**Kick-off: 16-pocket tool changer for the BT30 mill**

Owners of our enclosed vertical mill still change tools by hand and want to run jobs unattended. We need an automatic tool changer carousel with 16 pockets, sold as an add-on. Plan for 300 a year. It is a middle-priced product.

**Tools.** BT30 holders to JIS B 6339, up to 4 kg in every pocket, with 70 mm cutters side by side.

**The mill.**
- The column's side face has six M12 threads, in two columns 110 mm apart and three rows 60 mm apart. It may be half a degree out of true.
- The spindle's axis lies 155 mm inside the plane of that face, on the column's side of it, and 665 mm ahead of the front bolts.
- The spindle is 100 mm across, with an ISO 297 No. 30 nose, and stops with its dogs in line with the changer. Its Z axis is free during a change and reaches any height level with the bolts.
- The taper draws in a holder up to 0.5 mm off centre.
- Supplies are air at 6 bar and 24 V DC, 90 W in all. One 24 V rail drops at a stop and one stays on.

**Room.** Parked, the changer must fit 700 mm along its approach to the spindle, 1200 mm front to back and 520 mm high, and leave 75 mm free beside the spindle. Mass without tools: 55 kg at most, for two fitters and a small hoist.

**Duty.** Reaching the spindle takes at most 1.5 s; bringing round the farthest tool takes at most 3 s, fully loaded. At a stop the loaded magazine halts within half a pocket, holds, and still knows its position.

**Environment.** Chips and coolant fly while the mill cuts. Waiting tools need shelter, and a taper must be clean when it enters the spindle.

**Service.** The indexing motor must come out without taking the magazine down.

**Making it.** We are a sheet-metal and machining shop. The budget covers one mould, with no castings or press tools. One fitter builds each unit.

**Design reasoning**

**Sixteen tools and a straight way in**

The ring comes first. With 70 mm cutters and about 10 mm between them, the pockets need an 80 mm pitch: 80 / (2 sin 11.25°) = 205 mm radius. I take 210 mm, which gives 82 mm. The forks reach to about 238 mm, so a 500 mm shroud with 3 mm walls clears them by 8 mm.

The carousel then has to reach the spindle. A swing arm needs only one pivot, but its path is curved. A fork engages over its last 46 mm, and on a 400 mm arm the path bows by 46² / 800 = 2.6 mm, so one side of the fork would rub harder on every holder. A straight slide it is. The mill's free Z axis does the lifting, so I need no exchange arm.

The stroke follows from the parked gap. The door's skirt lies 46 mm outside the pocket circle and the spindle's radius is 50 mm, so the gap is the stroke less 96 mm. A 160 mm stroke leaves 64 mm and fails; 180 mm leaves 84 mm.

**Pushing 81 kg without a bang**

The moving parts come to about 17 kg by estimate, plus 64 kg of tools. An electric screw would stop anywhere, but I need only two positions, so an air cylinder wins on price. A 40 mm bore at 6 bar pushes 754 N and, with its 16 mm rod, pulls 633 N. The cushions settle the speed: ½ × 81 × 0.25² = 2.5 J is all they are rated for, so the exhaust throttles are set to 220 mm/s, or 2.0 J.

Two supported 16 mm rails, 88 mm apart, carry four open ball blocks. The worst case is not the full magazine but about half of it on one side. Nine tools on the side away from the rails tip the carriage with about 81 N m, or 81 / 0.088 / 2 = 460 N a block. If they stand diagonally, their weight also twists the carriage in the plane of the rails, and one block sees about 530 N. The ring's brake adds 50 / 0.074 / 2 = 340 N at an angle to that load, which makes about 820 N at worst. The blocks are rated at 2200 N. The upper pair is pulled toward its open side, where such a bush carries less; its maker must give the rating for that side before release.

The piston rod must not steer the carriage. Its coupler has a flat neck that floats 1 mm in a forked lug and has 0.15 mm of end play. Turning the rod in the coupler trims the pocket along the stroke.

**Holding the slide out in front of the column**

A welded bracket bolts to the column, and a square tube runs forward from it. With 795 N hanging 610 mm ahead of the bracket, a 60 × 5 tube lets the load sag by about 0.5 mm and a 90 × 5 tube by 0.14 mm. I take the 90. The rails sit in a bent 5 mm channel, backed by an 11.5 mm end plate that is milled flat before it is screwed and dowelled to the beam. Welding pulls plates out of flat, so the column plate is faced after welding.

The column may be half a degree out. The unit hangs on one close hole and swings 0.7° either way in five wide ones. A set screw levels the beam and four jack screws set the rails. Two dowel holes are then reamed with the column.

**Turning the ring**

A full ring has 64 × 0.21² = 2.8 kg m² of tools, 2.9 with the disc and forks. A Geneva drive locks each pocket by itself, but eight steps in 3 s leave 0.16 s of motion a step, and that takes at least 170 N m. A continuous move is far gentler. At 20 N m the ring reaches 75°/s in 0.19 s, and half a turn takes 2.6 s. I choose a closed-loop NEMA 23 stepper of 1.2 N m and a 100:1 planetary reducer rated at 44 N m. The driver limits the output to 32 N m.

Eight tools on one side tip the ring with 42 N m. That must not reach the reducer, so the hub shaft runs in its own two 6005 bearings, 48 mm apart: 42 / 0.048 = 880 N each, small for that size. The reducer's keyed shaft enters the hub shaft's slotted end, which a clamp collar closes.

The spring brake gives 50 N m at the ring, within the reducer's 88 N m for emergency stops. It stops 75°/s in about 3°, plus its closing time. The encoder is fed from the rail that stays on.

**Sixteen forks from one mould**

Machined forks with sprung fingers would mean 4800 small assemblies a year. Here the one mould pays. The fork is glass-filled nylon: a stiff cradle carries the holder's groove, and two long jaws click past its middle. I estimate 60 N to insert and 50 N to pull out, still to be tested. Indexing pulls a tool outward with only 4 × 1.31² × 0.21 = 1.4 N. A steel key enters one drive slot and keeps the holder in line with the spindle's dogs.

A holder put in with its slot turned away stops on the key and stands 23 - 16.8 = 6.2 mm proud, but is not thrown out. Eyes can miss it, and the spindle could knock 4 kg loose. So an inductive sensor with a range of 4 mm hangs under the shroud's roof, opposite the door. A seated taper passes it at 2 mm and switches it; a proud one passes at 8.2 mm and doesn't. After each loading by hand the mill turns the ring once, in about 5 s, and blocks the change if a pocket on its tool list gave no signal. A broken lead blocks it too.

**A door with no drive of its own**

An open notch in the shroud would let chips onto the waiting tapers. A second cylinder could work a door, but the slide already moves 180 mm. A 153 mm link from the end plate to the door turns it 79° during the stroke, and it passes the spindle with about 5 mm to spare. Shroud and door are spun from 3 mm aluminium; steel of that gauge weighs nearly three times as much. Spinning needs a mandrel, not a press tool. An air nozzle under the roof blows on the presented taper.

The rest of the sheet work is laser-cut and bent, and the round parts are turned. At 300 a year, drill jigs and simple milling fixtures are enough for them.

**Hoses, cables and the fitter's order**

The valves sit on the beam's side. A soft-start and dump valve vents the cylinder at a stop and refills it slowly. One trunk cable and one air tube loop across to the carriage. Two sealed sockets take the mill's harness.

The fitter builds the beam with its slide, then the carousel as a separate module, which hangs on two dowels and four bolts. The link is then pinned to the door, and leads and cover follow. The bearing housing's flange rests on the housing floor, and the reducer's mount is screwed down from above. The motor unscrews from the reducer by itself, and the reducer can follow while the carousel stays. For the reducer the tools come out first, since the same four screws clamp the bearing housing.

**Check against the brief**

- Sixteen BT30 pockets, 4 kg each: beam and bearings carry it by calculation; the rail blocks' rating toward their open side is still to come, and the moulded forks are to be tested. 70 mm cutters: met, with 12 mm between them.
- Column bolts: met, six holes 110 and 60 mm apart. Spindle position: met, 210 + 180 - 235 = 155 mm inside the column's face and 620 + 45 = 665 mm ahead of the front bolts. Its height is open: to clear taper, pull stud and dogs, the nose must rise 48.4 + 23 + 8 = 79 mm, to 16 mm above the top bolts. If the buyer's Z axis can't, the column plate's holes must move up. Half a degree out of true: met, with 0.7° of swing, and jack screws for the tilt.
- Holder within 0.5 mm of centre: to be tested. The reducer's 8 arcmin alone gives 0.25 mm either way, and there is no index pin.
- Air at 6 bar: met. Power: to be checked with the slide's brake; 72 W motor, 5 W logic, 12 W valves, 0.5 W switches and 0.2 W for the holder sensor make 89.7 W without it. The slide valve's two coils are never on together, which frees 3 W.
- Room: 621 × 1078 × 465 mm fits, to be checked again with the slide's brake and any cover for the cutters. Gap beside the spindle: met, 84 mm.
- Mass: estimated at 44 to 48 kg without the slide's brake and a cover for the cutters, to be weighed with both against the 55 kg.
- Slide time: 180 / 220 = 0.8 s plus valve and cushion time, to be timed. Half turn: met by calculation, 2.6 s.
- Stop within half a pocket, 11°: about 5° with the brake's delay, to be tested. The slide misses it: once vented, only friction holds it. Position kept: met while the second rail is live.
- Shelter: missed for the cutters, to be tested for the tapers. With the door shut, the tapers are covered from above and from the sides, but the shroud is open below and the cutters hang out of it. Before the shroud's mandrel is made, they must get a cover or the buyer's word that they need none. Longer walls alone won't do: a 70 mm cutter reaches 245 mm from the ring's axis, and the shroud's inside stands at 247 mm. A door 6 mm wider would all but touch the spindle. Shroud, door and link have to be laid out together, for a longest tool that the buyer has yet to name. Clean taper: the blast is to be tested.
- Motor out with the magazine in place: met.
- One mould, no castings or press tools: met. One fitter a unit: the module to be hung weighs under 17 kg, but a trial build must show it. Price: not costed.

Some weak spots stay open. With every pocket full and the slide out, I estimate that the presented tool hangs 0.85 mm low; the groove's sloping flanks must take that up, to be tried with every pocket loaded. If they can't, the mill must match its Z axis to the load. The slide has no brake, so it can coast after a stop, and its rails have no bellows. Chips would wear them, so bellows must be added. The coasting can't stay either: before release the slide needs a brake that halts and holds it, tested with a full magazine. It must let go before the cylinder refills, or the slide would shoot off with no air ahead of it to slow it. Still to be worked out are a lock for the piston rod that may brake 2 J and holds against the cylinder's 754 N, a valve of its own ahead of the dump valve, and room for both. The housing cover has no gasket, and the reliefs at its tabs are open; both must be sealed, or coolant gets to the motor's driver. The holder sensor, too, must be tried on a turned holder before release. The model doesn't have the slide's brake, the bellows, the seals or a cover for the cutters yet.

design.py (build123d, millimetres) builds the pieces and their assembly, and ends with product, the parts list, where each made piece names the folder of its shop programs. Its other words: bodies: what moves as one, the first standing still; joins: how the copies of a body hold; joints: a tree, each at 0 in the pose drawn; stops: copies that meet at the end of a range; loops: pins that close a linkage; couples: gears, screws, belts and cables; cables: drawn only; order: each copy with the way it comes from, and how far; show: about six seconds of the product at work; stands: false if it is held, hung or bolted down; mounted: what a wall, door or bench holds; part_of: the larger machine; carries: the load of its use; yearly: how many are made in a year; spec: the ratings, loads, sizes and flows of such a product; drives: what moves each axis; tools: tool points with their payload; unit: two parts of one bought reducer or screw. Part 1 of 3:

FILE: design.py
"""Umbrella tool changer with 16 pockets for BT30 holders.

An air cylinder slides the shrouded carousel along +X to the mill's spindle; a link swings the door aside on the way.
It works inside the mill's interlocked enclosure, which guards the pinch points of slide, door and forks.
X and Y count from the carousel's axis with the slide drawn back, Z from the lower edge of the column bracket.
"""

from functools import cache
from math import acos, cos, degrees, radians, sin, sqrt, tan

from build123d import *


# Fasteners: ISO 261 pitches, ISO 273 clearance holes, heads to ISO 4762, 7380 and 10642
PITCH = {3: 0.5, 4: 0.7, 5: 0.8, 6: 1, 8: 1.25, 10: 1.5}
CLEAR = {3: 3.4, 4: 4.5, 5: 5.5, 6: 6.6, 8: 9}
CAP_HEAD = {3: (5.5, 2.5), 4: (7, 3), 5: (8.5, 4), 6: (10, 5), 8: (13, 6)}  # diameter, key
BUTTON_HEAD = {3: (5.7, 1.65, 2), 4: (7.6, 2.2, 2.5), 5: (9.5, 2.75, 3), 8: (14, 4.4, 5)}  # diameter, height, key
SUNK_HEAD = {6: (13.44, 4), 8: (17.92, 5)}  # diameter, key
CLINCH_D, STANDOFF_D = 7.1, 4.2  # holes for self-clinching standoffs, M5 and M3
WELD_NUT_HOLE, WELD_NUT_FLATS, WELD_NUT_H, WELD_NUT_PILOT = 7, 9, 4, 0.7  # DIN 929 M5
PORT_D, PORT_PITCH = 9.73, 0.907  # ISO 228 G1/8
LEAD_IN, PRESS = 0.5, 0.02

# BT30 holder, JIS B 6339; heights count from the middle of its groove
BT_GAUGE_D, BT_TAPER_L, BT_GAUGE_Z = 31.75, 48.4, 13.6
BT_FLANGE_D, BT_FLANGE_TOP, BT_FLANGE_BOTTOM = 46, 11.6, -8.4
BT_ROOT_D, BT_GROOVE_W, BT_FLANK = 38, 8, 30
BT_SLOT_W, BT_SLOT_R, BT_SLOT_L = 16.1, 16.3, 17
DOG_W, DOG_Z = 15.9, BT_GAUGE_Z - 8  # width and lower face of the drive dogs on an ISO 297 No. 30 spindle nose

# Shroud, spun
RIM_Z = 95
SHROUD_D, SHROUD_H, SHROUD_BEVEL = 500, 108, 21
SHROUD_T = 3
SPUN_R = 4  # inside radius at the bevels
ROOF_Z = RIM_Z + SHROUD_H
OPENING_X, OPENING_R = 180, 104
POST_D, POST_H = 9, 12
POSTS = [(41, -38), (-57, -37), (-57, 37)]
ROOF_SCREWS = [(-8, -51), (-66, 0), (-8, 51), (50, 0)]
TUBE_WAY, TUBE_WAY_D = (-55, 20), 8  # for the air blast
LEAD_WAY, LEAD_WAY_D, LEAD_SHIFT = (-56, -16), 11, 2  # passes the plugs of the home sensor and the holder sensor, one after the other
HOME_LEAD, HOLDER_LEAD = [(LEAD_WAY[0] + u, LEAD_WAY[1]) for u in (LEAD_SHIFT, -LEAD_SHIFT)]
WAYS = [([TUBE_WAY], TUBE_WAY_D), ([LEAD_WAY], LEAD_WAY_D)]

# Plate under the shroud's roof, with a tab for the home sensor and one for the nozzle
SHEET_T = 3
PLATE_X0, PLATE_X1, PLATE_W, PLATE_R = -84, 70, 120, 10
PLATE_TAB_W, PLATE_TAB_H, PLATE_TAB_DROP = 22, 51, 40
SENSOR_D, SENSOR_L, SENSOR_GAP = 8, 50, 1  # M8 x 1 barrel
PLATE_Z = ROOF_Z - SHROUD_T
TAB_Z = PLATE_Z - PLATE_TAB_DROP

# Door, spun; its half bushes and its link
DOOR_R, DOOR_H, DOOR_T, DOOR_BEVEL, DOOR_GAP = 256, 107, 3, 24, 4.5
DOOR_SPAN, DOOR_RING_R = 61, 50
DOOR_EDGE_L, DOOR_EDGE_ANGLE, DOOR_NOTCH_R = 166, 20, 7
DOOR_Z = ROOF_Z + DOOR_GAP + DOOR_T
DOOR_PIN = (183, -4)
BUSH_D, BUSH_NECK_D, BUSH_PLAY, BUSH_END_PLAY, BUSH_EDGE = 88, 70, 0.2, 0.3, 0.3
LINK_W, LINK_T, LINK_ANGLE = 21, 3, 131
LINK_L = 153  # swings the door clear of a spindle of 100 all through the stroke
PIVOT_D, PIVOT_BUSH_D, PIVOT_FLANGE_D, PIVOT_FLANGE_T, PIVOT_PLAY = 10, 12, 18, 1, 0.3
SLEEVE_FLANGE_D, SLEEVE_FLANGE_T, SLEEVE_BORE, SLEEVE_EDGE = 18, 2, 5.3, 0.2
SLEEVE_L = PIVOT_FLANGE_T + LINK_T + PIVOT_PLAY
LINK_Z = DOOR_Z + PIVOT_FLANGE_T
ANCHOR = (DOOR_PIN[0] + LINK_L * cos(radians(LINK_ANGLE)), DOOR_PIN[1] + LINK_L * sin(radians(LINK_ANGLE)))
ANCHOR_D, ANCHOR_TAP, ANCHOR_Z = 18, 12, LINK_Z + LINK_T + PIVOT_FLANGE_T

# Motor housing: a bent shell welded to a floor, and a cover; its heights count from the floor's underside
FLOOR_Z, FLOOR_T = ROOF_Z + POST_H, 8
HOUSING_X, HOUSING_W, HOUSING_D, HOUSING_H, HOUSING_BEVEL = -8, 122, 92, 247, 20
COVER_T, COVER_SKIRT, COVER_EAVES = 1.5, 1, 4
LEFT_X, RIGHT_X = HOUSING_X - HOUSING_W / 2, HOUSING_X + HOUSING_W / 2
BACK_Y = HOUSING_D / 2
FRONT_Y = -BACK_Y + COVER_T
SHELL_FOOT, SHELL_TOP, SHELL_CORNER_R = 2, HOUSING_H - COVER_T, 3
TAB_W, TAB_RELIEF, TAB_RELIEF_DEPTH, TAB_END = 16, 3, 7.5, 7
COVER_SCREW_X, COVER_SCREW_H = [HOUSING_X - 47, HOUSING_X + 47], 38
TOP_SCREW_Y, TOP_TAB_Y = 36, 29.5
GROMMET_Y, GROMMET_H, GROMMET_W, GROMMET_LIP, NOTCH_W = -2.5, 227, 27, 1.5, 23
BULKHEAD_Y, BULKHEAD_H, BULKHEAD_D, BULKHEAD_L = 26, 210, 14, 10

# Slide: channel, SBR16 rails, carriage and cylinder
SLIDE_Z, STROKE = RIM_Z + 207, 180
CHANNEL_X0, CHANNEL_X1, CHANNEL_H, CHANNEL_T = -101, 234, 160, 5
CHANNEL_LIP, CHANNEL_LIP_R, END_LIP, END_LIP_R = 51, 6, 57, 12
CARRIAGE_T, CARRIAGE_W, CARRIAGE_H, CARRIAGE_R = 8, 120, 148, 3
ROD_D, RAIL_PITCH, RAIL_X0, RAIL_L = 16, 88, -90, 330
RAIL_BASE_W, RAIL_BASE_T, RAIL_RISE, RAIL_HOLE_PITCH = 40, 5, 25, 30
RAIL_SCREW_X0, RAIL_SCREW_PITCH = 6, 150  # the stock pitch of SBR16; all screws go on through the channel into the end plate
RAIL_SCREW_X = [RAIL_SCREW_X0, RAIL_SCREW_X0 + RAIL_SCREW_PITCH]
BLOCK_L, BLOCK_W, BLOCK_H, BLOCK_RISE, BLOCK_HOLES, BLOCK_TAP = 43, 53, 35, 22, (26, 40), 13
BLOCK_X = [HOUSING_X - 37, HOUSING_X + 37]
BLOCK_Y = BACK_Y + CARRIAGE_T
ROD_Y = BLOCK_Y + BLOCK_RISE
WEB_Y = ROD_Y + RAIL_RISE
CHANNEL_Y = WEB_Y + CHANNEL_T
RAIL_Z = [-RAIL_PITCH / 2, RAIL_PITCH / 2]  # these and the next count from SLIDE_Z
RAIL_SCREWS = [(x, z + side * RAIL_HOLE_PITCH / 2) for z in RAIL_Z for side in (-1, 1) for x in RAIL_SCREW_X]
BLOCKS = [(x, z) for z in RAIL_Z for x in BLOCK_X]
BLOCK_SCREWS = [(x + u * BLOCK_HOLES[0] / 2, z + v * BLOCK_HOLES[1] / 2) for x, z in BLOCKS for u in (-1, 1) for v in (-1, 1)]
HANG_BOLTS = [(x, z) for z in (-10, 44) for x in (-41, 41)]
HANG_DOWELS, DOWEL_D, DOWEL_PLAY, DOWEL_SLOT = [(-25, 0), (20, 0)], 6, 0.1, 8
CHANNEL_BOLTS = [(137, 0), (35, 0), (86, 13), (86, -13)]
CHANNEL_DOWELS, CHANNEL_DOWEL_L = [(54, -30), (118, -30)], 24  # through the beam's cap, the end plate and the channel; the lower rail shuts them in
CYL_Y, CYL_D, CYL_FLATS, CYL_L, CYL_CAP = 70, 50, 47, 262, 23
CYL_BORE, CYL_ROD_D, CYL_PILOT_D, CYL_PILOT_H, CYL_SQUARE = 40, 16, 25, 2, 28
CYL_PORT_IN, CYL_SPIGOT_D, CYL_SPIGOT_L = 12.5, 45, 10
CYL_PORTS = [-CYL_PORT_IN, CYL_PORT_IN - CYL_L]
CYL_ROD_L, CYL_THREAD_D, CYL_THREAD_L, CYL_FLOAT = 50, 14, 30, 1
CYL_SCREWS = [(u * CYL_SQUARE / 2, v * CYL_SQUARE / 2) for u in (-1, 1) for v in (-1, 1)]
FITTING_H, ELBOW_RISE, ELBOW_REACH = 22, 16, 18
PISTON_L = CYL_L - 2 * CYL_CAP - STROKE
TRACK_W, TRACK_H, SWITCH_W, SWITCH_H, SWITCH_L = 9, 6, 5, 4.5, 22  # slot along the barrel's back for the two switches
SWITCH_X = [CHANNEL_X0 + CYL_CAP - CYL_L + PISTON_L / 2 + end for end in (0, STROKE)]  # over the piston's magnet; each is slid until it comes on 1 before its stop

# Floating joint: a coupler on the piston rod, whose flat neck lies in a forked lug on the carriage
LUG_W, LUG_T, LUG_H = 40, 15, 28
COUPLER_D, COUPLER_NECK, COUPLER_HEAD, COUPLER_FLOAT, COUPLER_END_PLAY = 22, 12, 6, 1, 0.15
COUPLER_TRIM, COUPLER_TAP, JAM_NUT_H = 2.5, 28, 7  # screwing the rod in or out trims the pocket along X
COUPLER_X = CHANNEL_X0 + CYL_ROD_L - CYL_THREAD_L + COUPLER_TRIM + JAM_NUT_H
LUG_X = HOUSING_X - LUG_T / 2
LUG_SLOT, LUG_SLOT_DEPTH = COUPLER_NECK + 2 * COUPLER_FLOAT, COUPLER_D / 2 + COUPLER_FLOAT  # the depth counts from the rod's axis
COUPLER_NECK_FROM, COUPLER_NECK_L = LUG_X - COUPLER_END_PLAY - COUPLER_X, LUG_T + COUPLER_END_PLAY
COUPLER_L = LUG_X + LUG_T + COUPLER_HEAD - COUPLER_X

# Beam and column bracket, welded
BEAM, BEAM_R, BEAM_X, BEAM_END_Y = 90, 7.5, 86, 828
BEAM_WALL = 5
BEAM_Z = RIM_Z + 132
BEAM_LEFT, BEAM_RIGHT, BEAM_TOP = BEAM_X - BEAM / 2, BEAM_X + BEAM / 2, BEAM_Z + BEAM
PAD_STOCK, PAD_T, END_PLATE_T = 12, 11, 11.5  # the column plate is faced after welding, the end plate loose
END_PLATE_W, END_PLATE_H, END_PLATE_Z = 180, 154, BEAM_Z - 7
CAP, CAP_T, CAP_SQUARE = 100, 8, 56
CAP_SCREWS = [(u * CAP_SQUARE / 2, v * CAP_SQUARE / 2) for u in (-1, 1) for v in (-1, 1)]
CAP_Y, BEAM_AXIS_Z = CHANNEL_Y + END_PLATE_T, BEAM_Z + BEAM / 2
BEAM_Y = CAP_Y + CAP_T
BEAM_L = BEAM_END_Y - BEAM_Y
BRACKET_T, BRACKET_Y, BRACKET_W = 10, 610, 193
BRACKET_L, BRACKET_H = BEAM_END_Y - BRACKET_Y - BRACKET_T, BEAM_Z - BRACKET_T
COLUMN_X = BEAM_LEFT + BRACKET_W + PAD_STOCK - PAD_T
COLUMN_H = 180
COLUMN_BOLT_Y, COLUMN_BOLT_Z = (45, 155), (25, 85, 145)  # six M12
COLUMN_PIVOT, *COLUMN_BOLTS = [(y, z) for y in COLUMN_BOLT_Y for z in COLUMN_BOLT_Z]
COLUMN_BOLT_D, COLUMN_PIVOT_D, COLUMN_HOLE_D = 12, 12.5, 16  # the unit hangs on the close hole and swings 0.7 degrees either way in the wide ones
LEVEL_BOLT, SET_SCREW_L = (COLUMN_BOLT_Y[1], COLUMN_BOLT_Z[0]), 16  # an M6 set screw bears on this bolt's shank and levels the beam
JACK_SCREWS = [(y, z) for y in COLUMN_BOLT_Y for z in (55, 115)]  # M10; they level the rails and set them along the mill's X
COLUMN_DOWELS, COLUMN_DOWEL_PILOT = [(20, 160), (182, 20)], 7.8  # reamed to 8 with the column once the unit is aligned
GUSSET_T, GUSSET_LAND, GUSSET_FOOT, GUSSET_SNIPE = 6, 4, 35, 10
GUSSET_W = COLUMN_X - PAD_T - BEAM_LEFT
GUSSET_Y = [714, BEAM_END_Y - GUSSET_T]
BEAM_GUSSET_L, BEAM_GUSSET_H = 120, 224

# Valves, clips and sockets on the beam
VALVE_Z, VALVE_H, VALVE_T = BEAM_Z + 40, 27, 18
SLIDE_VALVE_Y, SLIDE_VALVE_L, SLIDE_VALVE_HOLES = 240, 60, [(-8, -9), (8, -9)]
SLIDE_OUTLETS, SLIDE_SUPPLY, SLIDE_EXHAUSTS = [-9.5, 9.5], 0, [-16, 16]
BLAST_VALVE_Y, BLAST_VALVE_L, BLAST_VALVE_HOLES = 400, 44, [(-17.5, 9), (17.5, 9)]
BLAST_OUTLETS, BLAST_SUPPLY, BLAST_EXHAUSTS = [0], -8, [8]
DUMP_VALVE_Y, DUMP_VALVE_L, DUMP_VALVE_HOLES = 510, 60, [(-24, 9), (24, 9)]
DUMP_OUTLET, DUMP_EXHAUST, DUMP_SUPPLY = -19, 0, 19
COIL_L, COIL_PILOT, COIL_GLAND = 26, 12, (46, 27.5)
VALVE_SCREWS = [(y + u, VALVE_Z + v) for y, holes in ((SLIDE_VALVE_Y, SLIDE_VALVE_HOLES), (BLAST_VALVE_Y, BLAST_VALVE_HOLES), (DUMP_VALVE_Y, DUMP_VALVE_HOLES)) for u, v in holes]
CABLE_D, TUBE_D, MOTOR_LEAD_D, LEAD_D = 7, 6, 5, 3
BUNDLE_D = 15  # round the four valve leads and the two switch leads
TIE_W, TIE_T, TIE_HEAD_L, TIE_HEAD_W, TIE_HEAD_H = 2.5, 1, 5, 4.7, 3.6
CLIP_X, CLIP_T, CLIP_W, CLIP_REACH = 100, 1.2, 10, 8  # the reach counts from the cable's side to the screw
SWITCH_CLIP_Y, CABLE_CLIP_Y, TUBE_CLIP_Y = 140, 272, 304
CLIP_SCREWS = [(CLIP_X, y + d / 2 + CLIP_REACH) for y, d in ((SWITCH_CLIP_Y, CABLE_D), (CABLE_CLIP_Y, CABLE_D), (TUBE_CLIP_Y, TUBE_D))]
SIDE_CLIP_Y, TRUNK_CLIP_Z, LEAD_CLIP_Z = 645, BEAM_Z + 18, BEAM_Z + 55
SIDE_CLIP_SCREWS = [(SIDE_CLIP_Y, z + d / 2 + CLIP_REACH) for z, d in ((TRUNK_CLIP_Z, CABLE_D), (LEAD_CLIP_Z, BUNDLE_D))]
BRACKET_SHEET = 2
SOCKET_Y, SOCKET_LEG, SOCKET_FOOT, SOCKET_H, SOCKET_OUT = 745, 40, 30, 62, 24
SOCKET_Z = BEAM_Z + 36
SOCKET_D, SOCKET_SHELL_L, SOCKET_GLAND_L = 20, 26, 14  # M20 x 1, with a back shell and a gland
MAIN_SOCKET_Z, VALVE_SOCKET_Z = -16, 16
SOCKET_SCREWS = [(-20, -20), (-20, 20)]

# Disc and forks
POCKETS, POCKET_R = 16, 210
FORK_H, FORK_WEB, FORK_WALL, FORK_DRAFT = 17, 4, 2.5, 1
FORK_RIB, FORK_CORNER_R, FORK_ROOT_R = 3, 0.9, 0.5
FORK_SCREWS = [(-82, -13), (-82, 13), (-53, -18), (-53, 18)]  # from the tool's axis
FORK_BOSS_D, FORK_HOLE_D = 10, 5.3
FORK_SPIGOTS, SPIGOT_D, SPIGOT_H, SPIGOT_PLAY = FORK_SCREWS[0::3], 8, 2, 0.2
FORK_PLAY, FORK_LIP_H, CRADLE_WALL, CRADLE_END = 0.2, 4.5, 2.8, 2  # the stiff cradle that carries the holder
JAW_T, JAW_SLIT, JAW_BACK, JAW_AHEAD, JAW_WRAP = 3.5, 3, 41, 18, (100, 75)  # the two spring jaws: straight, round the cradle between these angles, straight again
JAW_ANGLE, SHANK_ANGLE = 102, 105  # the slit's two sides leave their circles at these angles, so that jaw and slit widen toward a round root
SHANK_WALLS = 4, 2  # beside that root, and where the shank meets the cradle
BARB_ANGLE, BARB_R, BARB_PRELOAD, BARB_RAMP, BARB_TIP_X, BARB_TIP_R, BARB_PLAY = 54, 2, 1, 6, 27, 4, 0.1  # each barb presses on the groove's root at that angle from +X
KEY_W, KEY_T, KEY_L, KEY_PLAY, KEY_SCREW_X = 15.7, 3, 28, 0.3, -39
KEY_NOSE, KEY_GAP, DOG_PLAY = -BT_SLOT_R - 0.5, 1.1, 2
KEY_Z = DOG_Z - KEY_GAP - KEY_T  # the key lies under the spindle's dog, and its screw behind it
DISC_Z, DISC_D, DISC_T, DISC_RECESS, DISC_TAP = RIM_Z + 18, 330, 12, 3, 10.5  # its rim clears an ISO 297 No. 30 spindle nose, 69.83 x 12.5
HAND_HOLE_D, HAND_HOLE_R, DISC_DOWEL_DEPTH = 60, 80, 6
FORK_Z = DISC_Z - FORK_H / 2
DISC_TOP = DISC_Z + DISC_T
FLAG_R, FLAG_W, FLAG_H, FLAG_FOOT, FLAG_SCREWS = 105, 14, 42, 36, [79, 90]

# Holder sensor, opposite the door; a holder that stands proud on its key passes 6 farther from it than a seated one
PROBE_RISE, PROBE_GAP = 28, 2  # height above the groove, and distance from a seated taper
PROBE_X = BT_GAUGE_D / 2 - (PROBE_RISE - BT_GAUGE_Z) * 7 / 48 + PROBE_GAP - POCKET_R
PROBE_Z = FORK_Z + PROBE_RISE
PROBE_LEG_X, PROBE_FOOT, PROBE_SCREWS = -178, 28, [(-160, -6), (-160, 6)]

# Hub shaft and its two 6005 bearings
BEARING_BORE, BEARING_D, BEARING_W, SEAT_D = 25, 47, 12, 25.01  # seat k5
INNER_RING_D, OUTER_RING_BORE = 32, 40
SEAL_BORE, SEAL_D, SEAL_W, SEAL_LEAD, HUB_FILLET = 30, 42, 7, 1.5, 1
HUB_D, HUB_T, HUB_CIRCLE_R, HUB_SCREWS, HUB_DOWEL_D, HUB_DOWEL_ANGLE, HUB_DOWEL_L = 58, 13, 22, 6, 5, 30, 12
HUB_Z, HUB_PLAY = DISC_TOP - DISC_RECESS, 0.1
CARTRIDGE_Z, CARTRIDGE_D, CARTRIDGE_LIP = HUB_Z + HUB_T + 2, 60, 10
FLANGE_D, FLANGE_T, FLANGE_Z = 84, 8, FLOOR_Z + FLOOR_T
FLANGE_CIRCLE_R, FLANGE_SCREWS, FLANGE_ANGLE = 37, 4, -25  # a driver passes the motor and the board at that angle
REGISTER_D, REGISTER_H, SLIP = 62, 3, 0.04
SPACER_L, INNER_SPACER_D, OUTER_SPACER_BORE, SPACER_PLAY = 36, 30, 42, 0.2
LOWER_BEARING_Z = CARTRIDGE_Z + CARTRIDGE_LIP
UPPER_BEARING_Z = LOWER_BEARING_Z + BEARING_W + SPACER_L
COLLAR_Z, COLLAR_T, COLLAR_EDGE = UPPER_BEARING_Z + BEARING_W, 4, 0.3
CIRCLIP_D, CIRCLIP_T, CIRCLIP_SLOT = 49.5, 1.75, 1.85  # DIN 472 for a bore of 47
NUT_BORE, NUT_PITCH, NUT_D, NUT_T, NUT_BODY = 25, 1.5, 38, 10.5, 7  # GUK M25 x 1.5, with a nylon ring above its body
SEAT_TOP, THREAD_RELIEF, THREAD_TOP = COLLAR_Z + 1, (22.7, 2.65), COLLAR_Z + COLLAR_T + NUT_T + NUT_PITCH
DRIVE_D, DRIVE_DEPTH, DRIVE_TOP, DRIVE_NECK_D = 14, 28, THREAD_TOP + 24, 22  # the shaft's hollow end takes the reducer's shaft
DRIVE_KEY_W, DRIVE_KEY_L, DRIVE_KEY_SEAT, DRIVE_SLOT_L = 5, 20, 3, 22.5  # DIN 6885 A
GRIP_BORE, GRIP_D, GRIP_W, GRIP_SLIT, GRIP_SCREW_X, GRIP_SEAT = 20, 40, 15, 1.6, 14.5, 5  # clamp collar round that end
GRIP_Z = DRIVE_TOP - GRIP_W

# Reducer and motor
MOUNT_Z, MOUNT_H, MOUNT_TOP, MOUNT_WAY_D = FLANGE_Z + FLANGE_T, 26, 7, 11
REDUCER_Z, REDUCER_D, REDUCER_L, REDUCER_ADAPTER = MOUNT_Z + MOUNT_H, 60, 90, 22
RATIO = 100  # a full carousel of 2.9 kg m2 then has under ten times the rotor's inertia
REDUCER_PILOT_D, REDUCER_CIRCLE_R, REDUCER_SHAFT_L, REDUCER_GEARS = 40, 26, 35, (16, REDUCER_L - 28)
CLAMP_HUB_D, CLAMP_X, CLAMP_SEAT, CLAMP_H = 28, 8.5, 3, REDUCER_L - 12  # the reducer's slit input hub and its screw
MOTOR_Z, MOTOR_W, MOTOR_L, MOTOR_BRAKE, MOTOR_CAP, MOTOR_FLANGE = REDUCER_Z + REDUCER_L, 56.4, 56, 29, 22, 5
MOTOR_CAP_Z = MOTOR_Z + MOTOR_L + MOTOR_BRAKE
MOTOR_SQUARE, MOTOR_PILOT_D, MOTOR_SHAFT_D, MOTOR_SHAFT_L = 47.14, 38.1, 8, 21  # NEMA 23
MOTOR_SCREWS = [(u * MOTOR_SQUARE / 2, v * MOTOR_SQUARE / 2) for u in (-1, 1) for v in (-1, 1)]

# Junction board, on a bracket inside the housing's left wall
BOARD_W, BOARD_H, BOARD_T, BOARD_R, BOARD_HOLE_D, BOARD_SPACER = 32, 58, 1.6, 2, 3.2, 6
BOARD_X, BOARD_Y, BOARD_Z = -48, 2, SLIDE_Z + 79
BOARD_HOLES = [(-11, 24), (11, -9.5)]
TRUNK_PLUG, MOTOR_PLUG, *SENSOR_PLUGS = (4, 24), (8, 1.5), (2, -24), (-10, -24)  # the last two for the home sensor and the holder sensor
TRUNK_PLUG_SIZE, MOTOR_PLUG_SIZE, SENSOR_PLUG_SIZE = (15.7, 19, 7.4, 4.5), (12.7, 7.4, 17.6), (7.9, 4.5, 8)
TRUNK_PEGS, TRUNK_PEG_D = [(-2.35, 0.3), (2.35, 0.3)], 3  # Molex 43045-0800
BOARD_LEG = 20
BOARD_BRACKET_X = LEFT_X + SHEET_T
BOARD_BRACKET_W = BOARD_X + BOARD_W / 2 - BOARD_BRACKET_X

ON = (Align.CENTER, Align.CENTER, Align.MIN)
UNDER = (Align.CENTER, Align.CENTER, Align.MAX)
CORNER = (Align.MIN, Align.MIN)


def polar(r, angle):
    return r * cos(radians(angle)), r * sin(radians(angle))


def ring_of(r, count, start=0):
    return [polar(r, start + 360 * k / count) for k in range(count)]


def facing_front(y):
    """The plane at that y, with X to the right and Z up; its normal points to -Y."""
    return Plane.XZ.offset(-y)


def near(shapes, *points):
    """The vertex nearest to each point."""
    return [shapes.sort_by_distance(Vector(*p))[0] for p in points]


def bent(points, t, r):
    """Section of a sheet whose outside runs through the points and turns left at each, with inside radius r."""
    outer = [Vector(*p) for p in points]
    normals = [Vector(a.Y - b.Y, b.X - a.X).normalized() for a, b in zip(outer, outer[1:])]
    inner = [p + (m + n) * (t / (1 + m.dot(n))) for p, m, n in zip(outer, normals[:1] + normals, normals + normals[-1:])]
    with BuildSketch() as section:
        Polygon(*outer, *inner[::-1], align=None)
        fillet(near(section.vertices(), *outer[1:-1]), r + t)
        fillet(near(section.vertices(), *inner[1:-1]), r)
    return section.sketch


def turned(profile):
    """A closed profile of (radius, height), revolved about Z."""
    with BuildPart() as body:
        with BuildSketch(Plane.XZ):
            Polygon(*profile, align=None)
        revolve(axis=Axis.Z)
    return body.part


def sleeve(bore, outside, length, edge):
    """A plain ring on z = 0 with all four edges broken."""
    with BuildPart() as ring:
        Cylinder(outside / 2, length, align=ON)
        Hole(bore / 2)
        chamfer(ring.edges().filter_by(GeomType.CIRCLE), edge)
    return ring.part


def hexagon(flats, height):
    """A hexagon on z = 0 with its corners turned off."""
    with BuildPart() as blank:
        with BuildSketch():
            RegularPolygon(flats / 2, 6, major_radius=False)
        extrude(amount=height)
        r, drop = flats / 2 - 0.1, min(flats / 18, height / 4)
        add(turned([(0, 0), (r, 0), (r * 1.2, drop), (r * 1.2, height - drop), (r, height), (0, height)]), mode=Mode.INTERSECT)
    return blank.part


# ---------------------------------------------------------------- beam and bracket


# Threads for the valves, the socket bracket and the clips
BEAM_SIDE_TAPS = [(y - BEAM_Y, z - BEAM_AXIS_Z, d) for d, places in (
    (3, VALVE_SCREWS), (4, SIDE_CLIP_SCREWS), (4, [(SOCKET_Y + y, SOCKET_Z + z) for y, z in SOCKET_SCREWS])) for y, z in places]
BEAM_TOP_TAPS = [(x - BEAM_X, y - BEAM_Y, 4) for x, y in CLIP_SCREWS]


def make_beam():
    """Square tube along +Y; the origin is the middle of its front end."""
    with BuildPart() as beam:
        with BuildSketch(Plane.XZ):
            RectangleRounded(BEAM, BEAM, BEAM_R)
            RectangleRounded(BEAM - 2 * BEAM_WALL, BEAM - 2 * BEAM_WALL, BEAM_R - BEAM_WALL, mode=Mode.SUBTRACT)
        extrude(amount=-BEAM_L)
        for face, taps in ((Plane.YZ, BEAM_SIDE_TAPS), (Plane.XY, BEAM_TOP_TAPS)):
            for u, v, d in taps:
                with Locations(face.offset(BEAM / 2)), Locations((u, v)):
                    Hole(d / 2, BEAM_WALL + 1)
    return beam.part


CAP_DOWELS = [(x - BEAM_X, SLIDE_Z + z - BEAM_AXIS_Z) for x, z in CHANNEL_DOWELS]


def make_beam_cap():
    """Welded over the beam's front end. The origin is the middle of its front face"""
    with BuildPart() as cap:
        with BuildSketch():
            RectangleRounded(CAP, CAP, BEAM_R)
        extrude(amount=-CAP_T)
        with Locations(*CAP_SCREWS):
            Hole(8 / 2)
        with Locations(*CAP_DOWELS):
            Hole((DOWEL_D + DOWEL_PLAY) / 2)
    return cap.part


END_PLATE_MID = END_PLATE_Z + END_PLATE_H / 2
END_PLATE_HOLES, END_PLATE_RAIL_HOLES, END_PLATE_DOWELS = ([(x - BEAM_X, SLIDE_Z + z - END_PLATE_MID) for x, z in places] for places in (CHANNEL_BOLTS, RAIL_SCREWS, CHANNEL_DOWELS))
END_PLATE_SINKS = [(u, BEAM_AXIS_Z + v - END_PLATE_MID) for u, v in CAP_SCREWS]
END_PLATE_ANCHOR = (ANCHOR[0] - BEAM_X, -END_PLATE_H / 2, CHANNEL_Y - ANCHOR[1])


def make_end_plate():
    """Screwed and dowelled to the beam's cap; the channel seats on its milled face, z = 0, and the door link hangs from its lower edge."""
    with BuildPart() as plate:
        with BuildSketch():
            RectangleRounded(END_PLATE_W, END_PLATE_H, BEAM_R)
        extrude(amount=-END_PLATE_T)
        for points, d in ((END_PLATE_HOLES, 8), (END_PLATE_RAIL_HOLES, 5), (END_PLATE_DOWELS, DOWEL_D - PRESS)):
            with Locations(*points):
                Hole(d / 2)
        with Locations(*END_PLATE_SINKS):
            CounterSinkHole(CLEAR[8] / 2, SUNK_HEAD[8][0] / 2, END_PLATE_T, 90)
        with Locations(Plane(origin=END_PLATE_ANCHOR, z_dir=(0, -1, 0))):
            Hole(5 / 2, ANCHOR_TAP)
    return plate.part


def make_bracket_top():
    with BuildPart() as plate:
        with BuildSketch():
            Rectangle(BRACKET_W, BRACKET_L, align=CORNER)
        extrude(amount=BRACKET_T)
    return plate.part


def make_bracket_front():
    with BuildPart() as plate:
        with BuildSketch():
            Rectangle(BRACKET_W, BEAM_Z, align=CORNER)
        extrude(amount=BRACKET_T)
    return plate.part


def make_column_plate():
    """Bolts to the side of the mill's column with its milled face, z = 0. Set screws align the unit before the bolts are tightened, and two dowels keep it so."""
    with BuildPart() as plate:
        with BuildSketch():
            Rectangle(BRACKET_L, COLUMN_H, align=CORNER)
        extrude(amount=-PAD_T)
        for points, d in (([COLUMN_PIVOT], COLUMN_PIVOT_D), (COLUMN_BOLTS, COLUMN_HOLE_D), (JACK_SCREWS, 10), (COLUMN_DOWELS, COLUMN_DOWEL_PILOT)):
            with Locations(*points):
                Hole(d / 2)
        with Locations(Plane(origin=(LEVEL_BOLT[0], 0, -PAD_T / 2), z_dir=(0, -1, 0))):
            Hole(6 / 2, LEVEL_BOLT[1])
    return plate.part


def gusset_outline(length, height, foot):
    """A triangle that hangs from the origin toward -X and -Y, with blunt tips and its corner cut clear of the weld."""
    return [(-GUSSET_SNIPE, 0), (-length, 0), (-length, -GUSSET_LAND), (-foot, -height), (0, -height), (0, -GUSSET_SNIPE)]


def make_bracket_gusset():
    with BuildPart() as gusset:
        with BuildSketch():
            Polygon(*gusset_outline(GUSSET_W - GUSSET_LAND, COLUMN_H - GUSSET_LAND, GUSSET_FOOT), align=None)
        extrude(amount=GUSSET_T)
    return gusset.part


def make_beam_gusset():
    with BuildPart() as gusset:
        with BuildSketch():
            Polygon(*gusset_outline(BEAM_GUSSET_L, BEAM_GUSSET_H, GUSSET_LAND), align=None)
        extrude(amount=BRACKET_T)
    return gusset.part


def make_link_anchor():
    """Stands the door link's fixed pivot off the end plate's lower edge."""
    return sleeve(SLEEVE_BORE, ANCHOR_D, END_PLATE_Z - ANCHOR_Z, SLEEVE_EDGE)


def make_socket_bracket():
    """The origin is its outer corner on the beam's side."""
    with BuildPart() as bracket:
        extrude(bent([(SOCKET_LEG, 0), (0, 0), (0, -SOCKET_FOOT)], BRACKET_SHEET, BRACKET_SHEET), amount=SOCKET_H / 2, both=True)
        fillet(bracket.edges().filter_by(Axis.Y).group_by(Axis.X)[-1], SHEET_T)
        with Locations(Plane.XZ), Locations((SOCKET_OUT, MAIN_SOCKET_Z), (SOCKET_OUT, VALVE_SOCKET_Z)):
            Hole(SOCKET_D / 2 + 0.2)
        with Locations(Plane.YZ), Locations(*SOCKET_SCREWS):
            Hole(CLEAR[4] / 2)
    return bracket.part


# ---------------------------------------------------------------- slide


def make_rail_channel():
    """The origin lies on the web's back, at mid height; the cylinder stands on the bent flange."""
    corner = 2 * CHANNEL_T
    web_x = CHANNEL_X0 + corner
    with BuildPart() as channel:
        with BuildSketch(Plane.YZ.offset(web_x)):
            add(bent([(-CHANNEL_LIP, -CHANNEL_H / 2), (0, -CHANNEL_H / 2), (0, CHANNEL_H / 2), (-CHANNEL_LIP, CHANNEL_H / 2)], CHANNEL_T, CHANNEL_T))
        extrude(amount=CHANNEL_X1 - web_x)
        fillet(channel.edges().filter_by(Axis.Z).group_by(Axis.Y)[0], CHANNEL_LIP_R)
        extrude(bent([(0, 0), (CHANNEL_X0, 0), (CHANNEL_X0, -END_LIP)], CHANNEL_T, CHANNEL_T), amount=CHANNEL_H / 2 - corner, both=True)
        fillet(channel.edges().filter_by(Axis.X).group_by(Axis.Y)[0], END_LIP_R)
        with BuildSketch(Plane.XZ):
            for points, d in ((RAIL_SCREWS, CLEAR[6]), (CHANNEL_BOLTS, CLEAR[8]), (CHANNEL_DOWELS[:1], DOWEL_D + DOWEL_PLAY)):
                with Locations(*points):
                    Circle(d / 2)
            with Locations(CHANNEL_DOWELS[1]):
                SlotOverall(DOWEL_SLOT, DOWEL_D + 2 * DOWEL_PLAY)
        extrude(amount=CHANNEL_T, mode=Mode.SUBTRACT)
        with Locations(Plane.YZ.offset(CHANNEL_X0 + CHANNEL_T)), Locations((CYL_Y - CHANNEL_Y, 0)):
            Hole((CYL_PILOT_D + CYL_FLOAT) / 2, CHANNEL_T)
            with Locations(*CYL_SCREWS):
                Hole(CLEAR[6] / 2, CHANNEL_T)
    return channel.part


def make_carriage_plate():
    """The origin lies on its front face, at the height of the piston rod."""
    with BuildPart() as plate:
        with BuildSketch(Plane.XZ), Locations((HOUSING_X, 0)):
            RectangleRounded(CARRIAGE_W, CARRIAGE_H, CARRIAGE_R)
        extrude(amount=-CARRIAGE_T)
        with Locations(Plane.XZ):
            with Locations(*BLOCK_SCREWS):
                CounterSinkHole(CLEAR[6] / 2, SUNK_HEAD[6][0] / 2, CARRIAGE_T, 90)
            with Locations(*HANG_BOLTS):
                Hole(6 / 2, CARRIAGE_T)
            with Locations(*HANG_DOWELS):
                Hole((DOWEL_D - PRESS) / 2, CARRIAGE_T)
    return plate.part


def make_rod_lug():
    """Welded to the carriage plate's back. The origin is the rod's axis; the slot opens to +X."""
    with BuildPart() as lug:
        with BuildSketch():
            with Locations((BLOCK_Y - CYL_Y, 0)):
                Rectangle(LUG_H, LUG_W, align=(Align.MIN, Align.CENTER))
            with Locations((-LUG_SLOT_DEPTH, 0)):
                Rectangle(LUG_H, LUG_SLOT, align=(Align.MIN, Align.CENTER), mode=Mode.SUBTRACT)
        extrude(amount=LUG_T)
    return lug.part


def make_rod_coupler():
    """Pushes and pulls the lug by the shoulders of its neck, but is free to shift and tilt in it, so that the rod takes no side load. The origin is its tapped end."""
    with BuildPart() as coupler:
        Cylinder(COUPLER_D / 2, COUPLER_L, align=ON)
        chamfer(coupler.edges().filter_by(GeomType.CIRCLE), LEAD_IN)
        Cylinder(CYL_THREAD_D / 2, COUPLER_TAP, align=ON, mode=Mode.SUBTRACT)
        with Locations(*[(0, side * (COUPLER_NECK + COUPLER_D) / 2, COUPLER_NECK_FROM) for side in (-1, 1)]):
            Box(COUPLER_D, COUPLER_D, COUPLER_NECK_L, align=ON, mode=Mode.SUBTRACT)
    return coupler.part


def make_rail_rod():
    with BuildPart() as rod:
        with BuildSketch(Plane.YZ):
            Circle(ROD_D / 2)
        extrude(amount=RAIL_L)
        chamfer(rod.edges().filter_by(GeomType.CIRCLE), LEAD_IN)
    return rod.part


def make_rail_support():
    """SBR16 support; the origin is the left end of its rod's axis."""
    top = RAIL_RISE - RAIL_BASE_T
    half = [(RAIL_RISE, RAIL_BASE_W / 2), (top, RAIL_BASE_W / 2), (top, 9.25), (13.3, 9.25), (7, 4), (0, 4)]
    with BuildPart() as support:
        with BuildSketch(Plane.YZ):
            Polygon(*half, *[(y, -z) for y, z in half[::-1]], align=None)
            Circle(ROD_D / 2, mode=Mode.SUBTRACT)
        extrude(amount=RAIL_L)
        with Locations(facing_front(top)), Locations(*[(x - RAIL_X0, side * RAIL_HOLE_PITCH / 2) for x in RAIL_SCREW_X for side in (-1, 1)]):
            Hole(CLEAR[5] / 2, RAIL_BASE_T)
    return support.part


BLOCK_TAPS = [(u * BLOCK_HOLES[0] / 2, v * BLOCK_HOLES[1] / 2) for u in (-1, 1) for v in (-1, 1)]


def make_bearing_block():
    """Open ball bush with self-aligning load plates; the origin is its middle on the rod's axis."""
    mouth = BLOCK_H - BLOCK_RISE
    with BuildPart() as block:
        with BuildSketch(Plane.YZ) as section:
            with Locations((-BLOCK_RISE, 0)):
                Rectangle(BLOCK_H, BLOCK_W, align=(Align.MIN, Align.CENTER))
            chamfer(section.vertices().group_by(Axis.X)[-1], 4)
            Circle(ROD_D / 2 + 0.02, mode=Mode.SUBTRACT)
            Polygon((0, -5), (6, -5), (mouth, -11), (mouth, 11), (6, 5), (0, 5), align=None, mode=Mode.SUBTRACT)
        extrude(amount=BLOCK_L / 2, both=True)
        with Locations(facing_front(-BLOCK_RISE)), Locations(*BLOCK_TAPS):
            Hole(6 / 2, BLOCK_TAP)
    return block.part


def make_cylinder_barrel():
    """The origin is the middle of the nose cap's face; the rod points to +Z, the ports to +Y, the switches' slot to +X."""
    with BuildPart() as barrel:
        with BuildSketch(Plane.XY.offset(-CYL_CAP)):
            Circle(CYL_D / 2)
            Rectangle(CYL_D / 2 + TRACK_H, TRACK_W, align=(Align.MIN, Align.CENTER))
            with Locations((CYL_D / 2 + TRACK_H, 0)):
                Rectangle(SWITCH_H, SWITCH_W, align=(Align.MAX, Align.CENTER), mode=Mode.SUBTRACT)
            Circle(CYL_BORE / 2, mode=Mode.SUBTRACT)
        extrude(amount=2 * CYL_CAP - CYL_L)
        with Locations((0, 0, -CYL_CAP), (0, 0, CYL_CAP - CYL_L)):  # the caps screw in
            Cylinder(CYL_SPIGOT_D / 2, 2 * CYL_SPIGOT_L, mode=Mode.SUBTRACT)
    return barrel.part


def cylinder_cap(rod_way):
    """An end cap under z = 0, with a pilot, four tapped holes, a port at +Y and a trunnion seat on each side."""
    with BuildPart() as cap:
        with BuildSketch():
            Circle(CYL_D / 2)
            Rectangle(CYL_FLATS, CYL_FLATS, mode=Mode.INTERSECT)
        extrude(amount=-CYL_CAP)
        with BuildSketch(Plane.XY.offset(-CYL_CAP)):
            Circle(CYL_SPIGOT_D / 2)
            Circle(CYL_BORE / 2, mode=Mode.SUBTRACT)
        extrude(amount=-CYL_SPIGOT_L)
        Cylinder(CYL_PILOT_D / 2, CYL_PILOT_H, align=ON)
        if rod_way:
            Hole(CYL_ROD_D / 2 + 0.05)
        with Locations(*CYL_SCREWS):
            Hole(6 / 2, 12)
        with Locations(Plane(origin=(0, CYL_FLATS / 2, -CYL_PORT_IN), z_dir=(0, 1, 0))):
            CounterBoreHole(2, PORT_D / 2, 7, 11)
        with Locations((0, CYL_FLATS / 2 - 10, -CYL_CAP)):  # passage from the port to the bore
            Cylinder(1.5, CYL_CAP - CYL_PORT_IN, align=ON, mode=Mode.SUBTRACT)
        with Locations(*[Plane(origin=(side * CYL_FLATS / 2, 0, -CYL_PORT_IN), z_dir=(side, 0, 0)) for side in (-1, 1)]):
            CounterBoreHole(5, 7, 1.5, 8)
    return cap.part


def make_cylinder_rod():
    """Piston and rod, drawn in, in the coordinates of the barrel."""
    back, front = CYL_CAP - CYL_L, -CYL_CAP - STROKE
    piston, rod, thread, shoulder = CYL_BORE / 2 - 0.05, CYL_ROD_D / 2, CYL_THREAD_D / 2, CYL_ROD_L - CYL_THREAD_L
    with BuildPart() as part:
        add(turned([(0, back), (piston, back), (piston, front), (rod, front), (rod, shoulder), (thread, shoulder), (thread, CYL_ROD_L - 1), (thread - 1, CYL_ROD_L), (0, CYL_ROD_L)]))
        with Locations(*[(0, side * (thread + 1), shoulder) for side in (-1, 1)]):  # spanner flats
            Box(CYL_ROD_D, 2, 6, align=UNDER, mode=Mode.SUBTRACT)
    return part.part


# ---------------------------------------------------------------- motor housing


def shell_side():
    """Outline of a side wall as (y, z); its bevel lies against the cover's inside."""
    bevel = HOUSING_BEVEL - COVER_T * (2 - sqrt(2))
    return [(BACK_Y, SHELL_FOOT), (BACK_Y, SHELL_TOP), (FRONT_Y + bevel, SHELL_TOP), (FRONT_Y, SHELL_TOP - bevel), (FRONT_Y, SHELL_FOOT)]


def make_housing_shell():
    """Back and sides, with three tabs for the cover's weld nuts. The origin is the carousel's axis under the floor."""
    window, root_y, rail_h = TAB_W + 2 * TAB_RELIEF, FRONT_Y + TAB_RELIEF_DEPTH, SLIDE_Z - FLOOR_Z
    with BuildPart() as shell:
        extrude(bent([(RIGHT_X, FRONT_Y), (RIGHT_X, BACK_Y), (LEFT_X, BACK_Y), (LEFT_X, FRONT_Y)], SHEET_T, SHEET_T), amount=SHELL_TOP, dir=(0, 0, 1))
        with BuildSketch(Plane.YZ) as side:
            Polygon(*shell_side(), align=None)
            fillet(near(side.vertices(), *shell_side()[2:4]), SHELL_CORNER_R)
            with Locations((FRONT_Y, COVER_SCREW_H)):
                Rectangle(2 * TAB_RELIEF_DEPTH, window, mode=Mode.SUBTRACT)
        extrude(amount=HOUSING_W, both=True, mode=Mode.INTERSECT)
        with BuildSketch(Plane.XY.offset(COVER_SCREW_H)):
            add(bent([(LEFT_X, root_y), (LEFT_X, FRONT_Y), (COVER_SCREW_X[0] + TAB_END, FRONT_Y)], SHEET_T, SHEET_T))
            add(bent([(COVER_SCREW_X[1] - TAB_END, FRONT_Y), (RIGHT_X, FRONT_Y), (RIGHT_X, root_y)], SHEET_T, SHEET_T))
        extrude(amount=TAB_W / 2, both=True)
        with Locations((HOUSING_X, BACK_Y, SHELL_TOP)):
            Box(window, 2 * SHEET_T, 2 * TAB_RELIEF_DEPTH, mode=Mode.SUBTRACT)
        with BuildSketch(Plane.YZ.offset(HOUSING_X)):
            add(bent([(BACK_Y, SHELL_TOP - TAB_RELIEF_DEPTH), (BACK_Y, SHELL_TOP), (TOP_TAB_Y, SHELL_TOP)], SHEET_T, SHEET_T))
        extrude(amount=TAB_W / 2, both=True)
        with BuildSketch(Plane.YZ.offset(LEFT_X)):  # cable notch and the hole for the air fitting
            with Locations((GROMMET_Y, SHELL_TOP)):
                SlotCenterToCenter(2 * (SHELL_TOP - GROMMET_H), NOTCH_W, rotation=90)
            with Locations((BULKHEAD_Y, BULKHEAD_H)):
                Circle(BULKHEAD_D / 2 + 0.25)
        extrude(amount=SHEET_T, mode=Mode.SUBTRACT)
        with BuildSketch(facing_front(BACK_Y)), Locations((0, rail_h)):  # toward the carriage
            with Locations(*HANG_BOLTS):
                Circle(CLEAR[6] / 2)
            with Locations(HANG_DOWELS[0]):
                Circle((DOWEL_D + DOWEL_PLAY) / 2)
            with Locations(HANG_DOWELS[1]):
                SlotOverall(DOWEL_SLOT, DOWEL_D + 2 * DOWEL_PLAY)
        extrude(amount=SHEET_T, mode=Mode.SUBTRACT)
        with Locations(facing_front(FRONT_Y)), Locations(*[(x, COVER_SCREW_H) for x in COVER_SCREW_X]):
            Hole(WELD_NUT_HOLE / 2, SHEET_T)
        with Locations((HOUSING_X, TOP_SCREW_Y, SHELL_TOP)):
            Hole(WELD_NUT_HOLE / 2, SHEET_T)
    return shell.part


FLOOR_CORNERS = [(LEFT_X + SHEET_T, FRONT_Y), (RIGHT_X - SHEET_T, FRONT_Y), (RIGHT_X - SHEET_T, BACK_Y - SHEET_T), (LEFT_X + SHEET_T, BACK_Y - SHEET_T)]
FLANGE_HOLES = ring_of(FLANGE_CIRCLE_R, FLANGE_SCREWS, FLANGE_ANGLE)


def make_housing_floor():
    with BuildPart() as floor:
        with BuildSketch() as outline:
            Polygon(*FLOOR_CORNERS, align=None)
            fillet(outline.vertices().group_by(Axis.Y)[-1], SHEET_T + 1)
        extrude(amount=FLOOR_T)
        with Locations((0, 0, FLOOR_T)):
            CounterSinkHole(CARTRIDGE_D / 2, CARTRIDGE_D / 2 + LEAD_IN, FLOOR_T, 90)
        for points, d in ((POSTS + FLANGE_HOLES, 5), *WAYS):
            with Locations(*points):
                Hole(d / 2)
    return floor.part


COVER_PROFILE = [(BACK_Y + COVER_EAVES, HOUSING_H), (HOUSING_BEVEL - BACK_Y, HOUSING_H), (-BACK_Y, HOUSING_H - HOUSING_BEVEL), (-BACK_Y, -COVER_SKIRT)]


def make_cover():
    """Front, bevel and roof in one, in the coordinates of the shell."""
    with BuildPart() as cover:
        with BuildSketch(Plane.YZ.offset(LEFT_X)):
            add(bent(COVER_PROFILE, COVER_T, COVER_T))
        extrude(amount=HOUSING_W)
        with Locations(facing_front(-BACK_Y)), Locations(*[(x, COVER_SCREW_H) for x in COVER_SCREW_X]):
            Hole(CLEAR[6] / 2, COVER_T)
        with Locations((HOUSING_X, TOP_SCREW_Y, HOUSING_H)):
            Hole(CLEAR[6] / 2, COVER_T)
    return cover.part


def make_board_bracket():
    """The origin is its outer corner on the housing's left wall."""
    with BuildPart() as bracket:
        extrude(bent([(0, BOARD_LEG), (0, 0), (BOARD_BRACKET_W, 0)], BRACKET_SHEET, BRACKET_SHEET), amount=BOARD_H / 2, both=True)
        with Locations(Plane.XZ), Locations(*[(BOARD_X + x - BOARD_BRACKET_X, z) for x, z in BOARD_HOLES]):
            Hole(STANDOFF_D / 2, BRACKET_SHEET)
    return bracket.part


def make_junction_board():
    with BuildPart() as board:
        with BuildSketch():
            RectangleRounded(BOARD_W, BOARD_H, BOARD_R)
            with Locations(*BOARD_HOLES):
                Circle(BOARD_HOLE_D / 2, mode=Mode.SUBTRACT)
            with Locations(TRUNK_PLUG), Locations(*TRUNK_PEGS):
                Circle(TRUNK_PEG_D / 2, mode=Mode.SUBTRACT)
        extrude(amount=BOARD_T)
    return board.part


# ---------------------------------------------------------------- carousel drive


def make_bearing_housing():
    """Hangs by its flange in the floor's bore; the door turns round its body. The origin is its lower end."""
    body, flange, register, bore, seal = (CARTRIDGE_D - SLIP) / 2, FLANGE_D / 2, (REGISTER_D - SLIP) / 2, BEARING_D / 2, SEAL_D / 2
    seat, groove, c = FLANGE_Z - CARTRIDGE_Z, COLLAR_Z - CARTRIDGE_Z, LEAD_IN
    face = seat + FLANGE_T
    top = face + REGISTER_H
    with BuildPart() as housing:
        add(turned([(seal + c, 0), (body - c, 0), (body, c), (body, seat), (flange - c, seat), (flange, seat + c), (flange, face - c), (flange - c, face),
                    (register, face), (register, top - c), (register - c, top), (bore + c, top), (bore, top - c),
                    (bore, groove + CIRCLIP_SLOT), (CIRCLIP_D / 2, groove + CIRCLIP_SLOT), (CIRCLIP_D / 2, groove), (bore, groove),
                    (bore, CARTRIDGE_LIP), (seal, CARTRIDGE_LIP), (seal, c)]))
        with Locations(*FLANGE_HOLES):
            Hole(CLEAR[5] / 2)
    return housing.part


HUB_HOLES, HUB_DOWEL = ring_of(HUB_CIRCLE_R, HUB_SCREWS), polar(HUB_CIRCLE_R, HUB_DOWEL_ANGLE)

def make_hub_shaft():
    """Flange for the disc, land for the seal, bearing seats, thread for the locknut, and a hollow end whose slot the clamp collar shuts on the reducer's key.

    The origin is its lower end."""
    hub, land, seat, thread, neck, grip, bore, c = (HUB_D - HUB_PLAY) / 2, SEAL_BORE / 2, SEAT_D / 2, NUT_BORE / 2, DRIVE_NECK_D / 2, GRIP_BORE / 2, DRIVE_D / 2, LEAD_IN
    shoulder, seat_end, thread_end, neck_end, top = (z - HUB_Z for z in (LOWER_BEARING_Z, SEAT_TOP, THREAD_TOP, GRIP_Z, DRIVE_TOP))
    relief, relief_end = THREAD_RELIEF[0] / 2, seat_end + THREAD_RELIEF[1]
    with BuildPart() as shaft:
        add(turned([(0, 0), (hub - c, 0), (hub, c), (hub, HUB_T - c), (hub - c, HUB_T), (land, HUB_T), (land, shoulder - SEAL_LEAD), (land - c, shoulder), (seat, shoulder),
                    (seat, seat_end - c), (seat - c, seat_end), (relief, seat_end), (relief, relief_end), (thread, relief_end),
                    (thread, thread_end - 2 * c), (thread - 2 * c, thread_end), (neck, thread_end), (neck, neck_end), (grip, neck_end), (grip, top - c), (grip - c, top), (0, top)]))
        fillet(shaft.edges().filter_by(GeomType.CIRCLE).filter_by(lambda e: abs(e.radius - land) < 0.01).sort_by(Axis.Z)[0], HUB_FILLET)
        with Locations((0, 0, top)):
            CounterSinkHole(bore, bore + c, DRIVE_DEPTH, 90)
        with Locations(*HUB_HOLES):
            Hole(6 / 2)
        with Locations(HUB_DOWEL):
            Hole((HUB_DOWEL_D - PRESS) / 2)
        with BuildSketch(Plane.YZ), Locations((0, top)):
            SlotOverall(2 * DRIVE_SLOT_L, DRIVE_KEY_W, rotation=90)
        extrude(amount=neck, mode=Mode.SUBTRACT)
    return shaft.part


def make_outer_spacer():
    return sleeve(OUTER_SPACER_BORE, BEARING_D - SPACER_PLAY, SPACER_L, LEAD_IN)


def make_inner_spacer():
    return sleeve(BEARING_BORE + SPACER_PLAY, INNER_SPACER_D, SPACER_L, LEAD_IN)


def make_collar():
    """Passes the locknut's load to the upper bearing's inner ring."""
    return sleeve(NUT_BORE + SPACER_PLAY, INNER_RING_D, COLLAR_T, COLLAR_EDGE)


REDUCER_HOLES = ring_of(REDUCER_CIRCLE_R, 4, 45)
MOUNT_WAY = (GRIP_SCREW_X, GRIP_Z + GRIP_W / 2 - MOUNT_Z)


def make_reducer_mount():
    """Centred on the bearing housing below and on the reducer's pilot above. It is screwed down from above, so that the drive comes off while the carousel stays."""
    outside, bore, pilot, c = FLANGE_D / 2, REGISTER_D / 2, REDUCER_PILOT_D / 2, LEAD_IN
    with BuildPart() as mount:
        add(turned([(bore + c, 0), (outside - c, 0), (outside, c), (outside, MOUNT_H - c), (outside - c, MOUNT_H),
                    (pilot + c, MOUNT_H), (pilot, MOUNT_H - c), (pilot, MOUNT_H - MOUNT_TOP), (bore, MOUNT_H - MOUNT_TOP), (bore, c)]))
        with Locations(*FLANGE_HOLES, *REDUCER_HOLES):
            Hole(CLEAR[5] / 2)
        with Locations(facing_front(-outside)), Locations(MOUNT_WAY):  # way in to the clamp collar's screw
            Hole(MOUNT_WAY_D / 2, outside)
    return mount.part


def make_bearing_inner():
    return sleeve(BEARING_BORE, INNER_RING_D, BEARING_W, 0.6)


def make_bearing_outer():
    """Outer ring with its balls and seals, which stand back from the faces."""
    with BuildPart() as ring:
        add(sleeve(OUTER_RING_BORE, BEARING_D, BEARING_W, 0.6))
        with Locations((0, 0, BEARING_W / 2)):
            Cylinder(OUTER_RING_BORE / 2 + 1, BEARING_W - 1.2)
        Hole(INNER_RING_D / 2 + 0.02)
    return ring.part


def make_shaft_seal():
    shaft, outside = SEAL_BORE / 2 - 0.1, SEAL_D / 2 + 0.1
    return turned([(shaft, 0), (outside - 0.5, 0), (outside, 0.7), (outside, SEAL_W - 0.7), (outside - 0.5, SEAL_W), (outside - 1.7, SEAL_W), (outside - 1.7, 2),
                   (shaft + 2.2, 2), (shaft + 2.4, 6.5), (shaft + 1.5, 6.5), (shaft, 5), (shaft + 1.3, 2), (shaft, 0.7)])


def make_circlip():
    outside = CIRCLIP_D / 2
    with BuildPart() as ring:
        with BuildSketch():
            Circle(outside)
            with Locations((0, -0.9)):
                Circle(outside - 3.5, mode=Mode.SUBTRACT)
            with Locations(*[(side * 6.5, 3.7 - outside) for side in (-1, 1)]):  # lugs for the pliers
                Circle(2.7)
                Circle(1.25, mode=Mode.SUBTRACT)
            Rectangle(7.3, CIRCLIP_D, align=(Align.CENTER, Align.MAX), mode=Mode.SUBTRACT)
        extrude(amount=CIRCLIP_T)
    return ring.part


def make_locknut():
    """Four slots for a socket, and a rolled rim over the nylon ring."""
    with BuildPart() as nut:
        add(sleeve(NUT_BORE, NUT_D, NUT_BODY, LEAD_IN))
        with PolarLocations(NUT_D / 2, 4):
            Box(4, 5, NUT_BODY, align=ON, mode=Mode.SUBTRACT)
        add(sleeve(NUT_BORE, NUT_D - 5, NUT_T, LEAD_IN))
    return nut.part


def make_drive_key():
    with BuildPart() as key:
        with BuildSketch(Plane.YZ):
            SlotOverall(DRIVE_KEY_L, DRIVE_KEY_W, rotation=90)
        extrude(amount=DRIVE_KEY_W)
    return key.part


def make_clamp_collar():
    """Slit toward +X; its screw comes from -Y."""
    with BuildPart() as collar:
        add(sleeve(GRIP_BORE, GRIP_D, GRIP_W, LEAD_IN))
        Box(GRIP_D / 2, GRIP_SLIT, GRIP_W, align=(Align.MIN, Align.CENTER, Align.MIN), mode=Mode.SUBTRACT)
        with Locations(facing_front(-GRIP_D / 2)), Locations((GRIP_SCREW_X, GRIP_W / 2)):
            CounterBoreHole(CLEAR[6] / 2, 5.25, GRIP_D / 2 - GRIP_SEAT, GRIP_D / 2)
            Hole(6 / 2)
    return collar.part


def make_reducer_case():
    """Size 60 planetary reducer; the origin is its output face."""
    hub, (low, high) = CLAMP_HUB_D / 2 + 0.5, REDUCER_GEARS
    with BuildPart() as case:
        Cylinder(REDUCER_D / 2, REDUCER_L - REDUCER_ADAPTER, align=ON)
        Cylinder((REDUCER_PILOT_D - SLIP) / 2, 3, align=UNDER)
        with BuildSketch(Plane.XY.offset(REDUCER_L)):
            RectangleRounded(REDUCER_D, REDUCER_D, 4)
        extrude(amount=-REDUCER_ADAPTER)
        add(turned([(0, -3), (8.55, -3), (8.55, low), (22, low), (22, high), (hub, high), (hub, REDUCER_L - 3), (MOTOR_PILOT_D / 2 + 0.02, REDUCER_L - 3),
                    (MOTOR_PILOT_D / 2 + 0.02, REDUCER_L), (0, REDUCER_L)]), mode=Mode.SUBTRACT)
        with Locations(*[Location(p, (180, 0, 0)) for p in REDUCER_HOLES]):
            Hole(5 / 2, 10)
        with Locations(*[(x, y, REDUCER_L) for x, y in MOTOR_SCREWS]):
            Hole(4 / 2, 10)
        with Locations(facing_front(-REDUCER_D / 2)), Locations((CLAMP_X, CLAMP_H)):  # way in to the clamp screw
            Hole(4, REDUCER_D / 2)
    return case.part


def make_reducer_output():
    """Planet carrier and keyed output shaft."""
    shaft, (low, high) = DRIVE_D / 2, REDUCER_GEARS
    with BuildPart() as output:
        add(turned([(0, -REDUCER_SHAFT_L), (shaft - LEAD_IN, -REDUCER_SHAFT_L), (shaft, LEAD_IN - REDUCER_SHAFT_L), (shaft, -4), (8.5, -4), (8.5, low + 0.05),
                    (21.5, low + 0.05), (21.5, high - 0.05), (4.05, high - 0.05), (4.05, high - 16), (0, high - 16)]))
        with Locations((DRIVE_D / 2 - DRIVE_KEY_SEAT, 0, DRIVE_KEY_L / 2 + 3 - REDUCER_SHAFT_L)):
            add(make_drive_key())
    return output.part
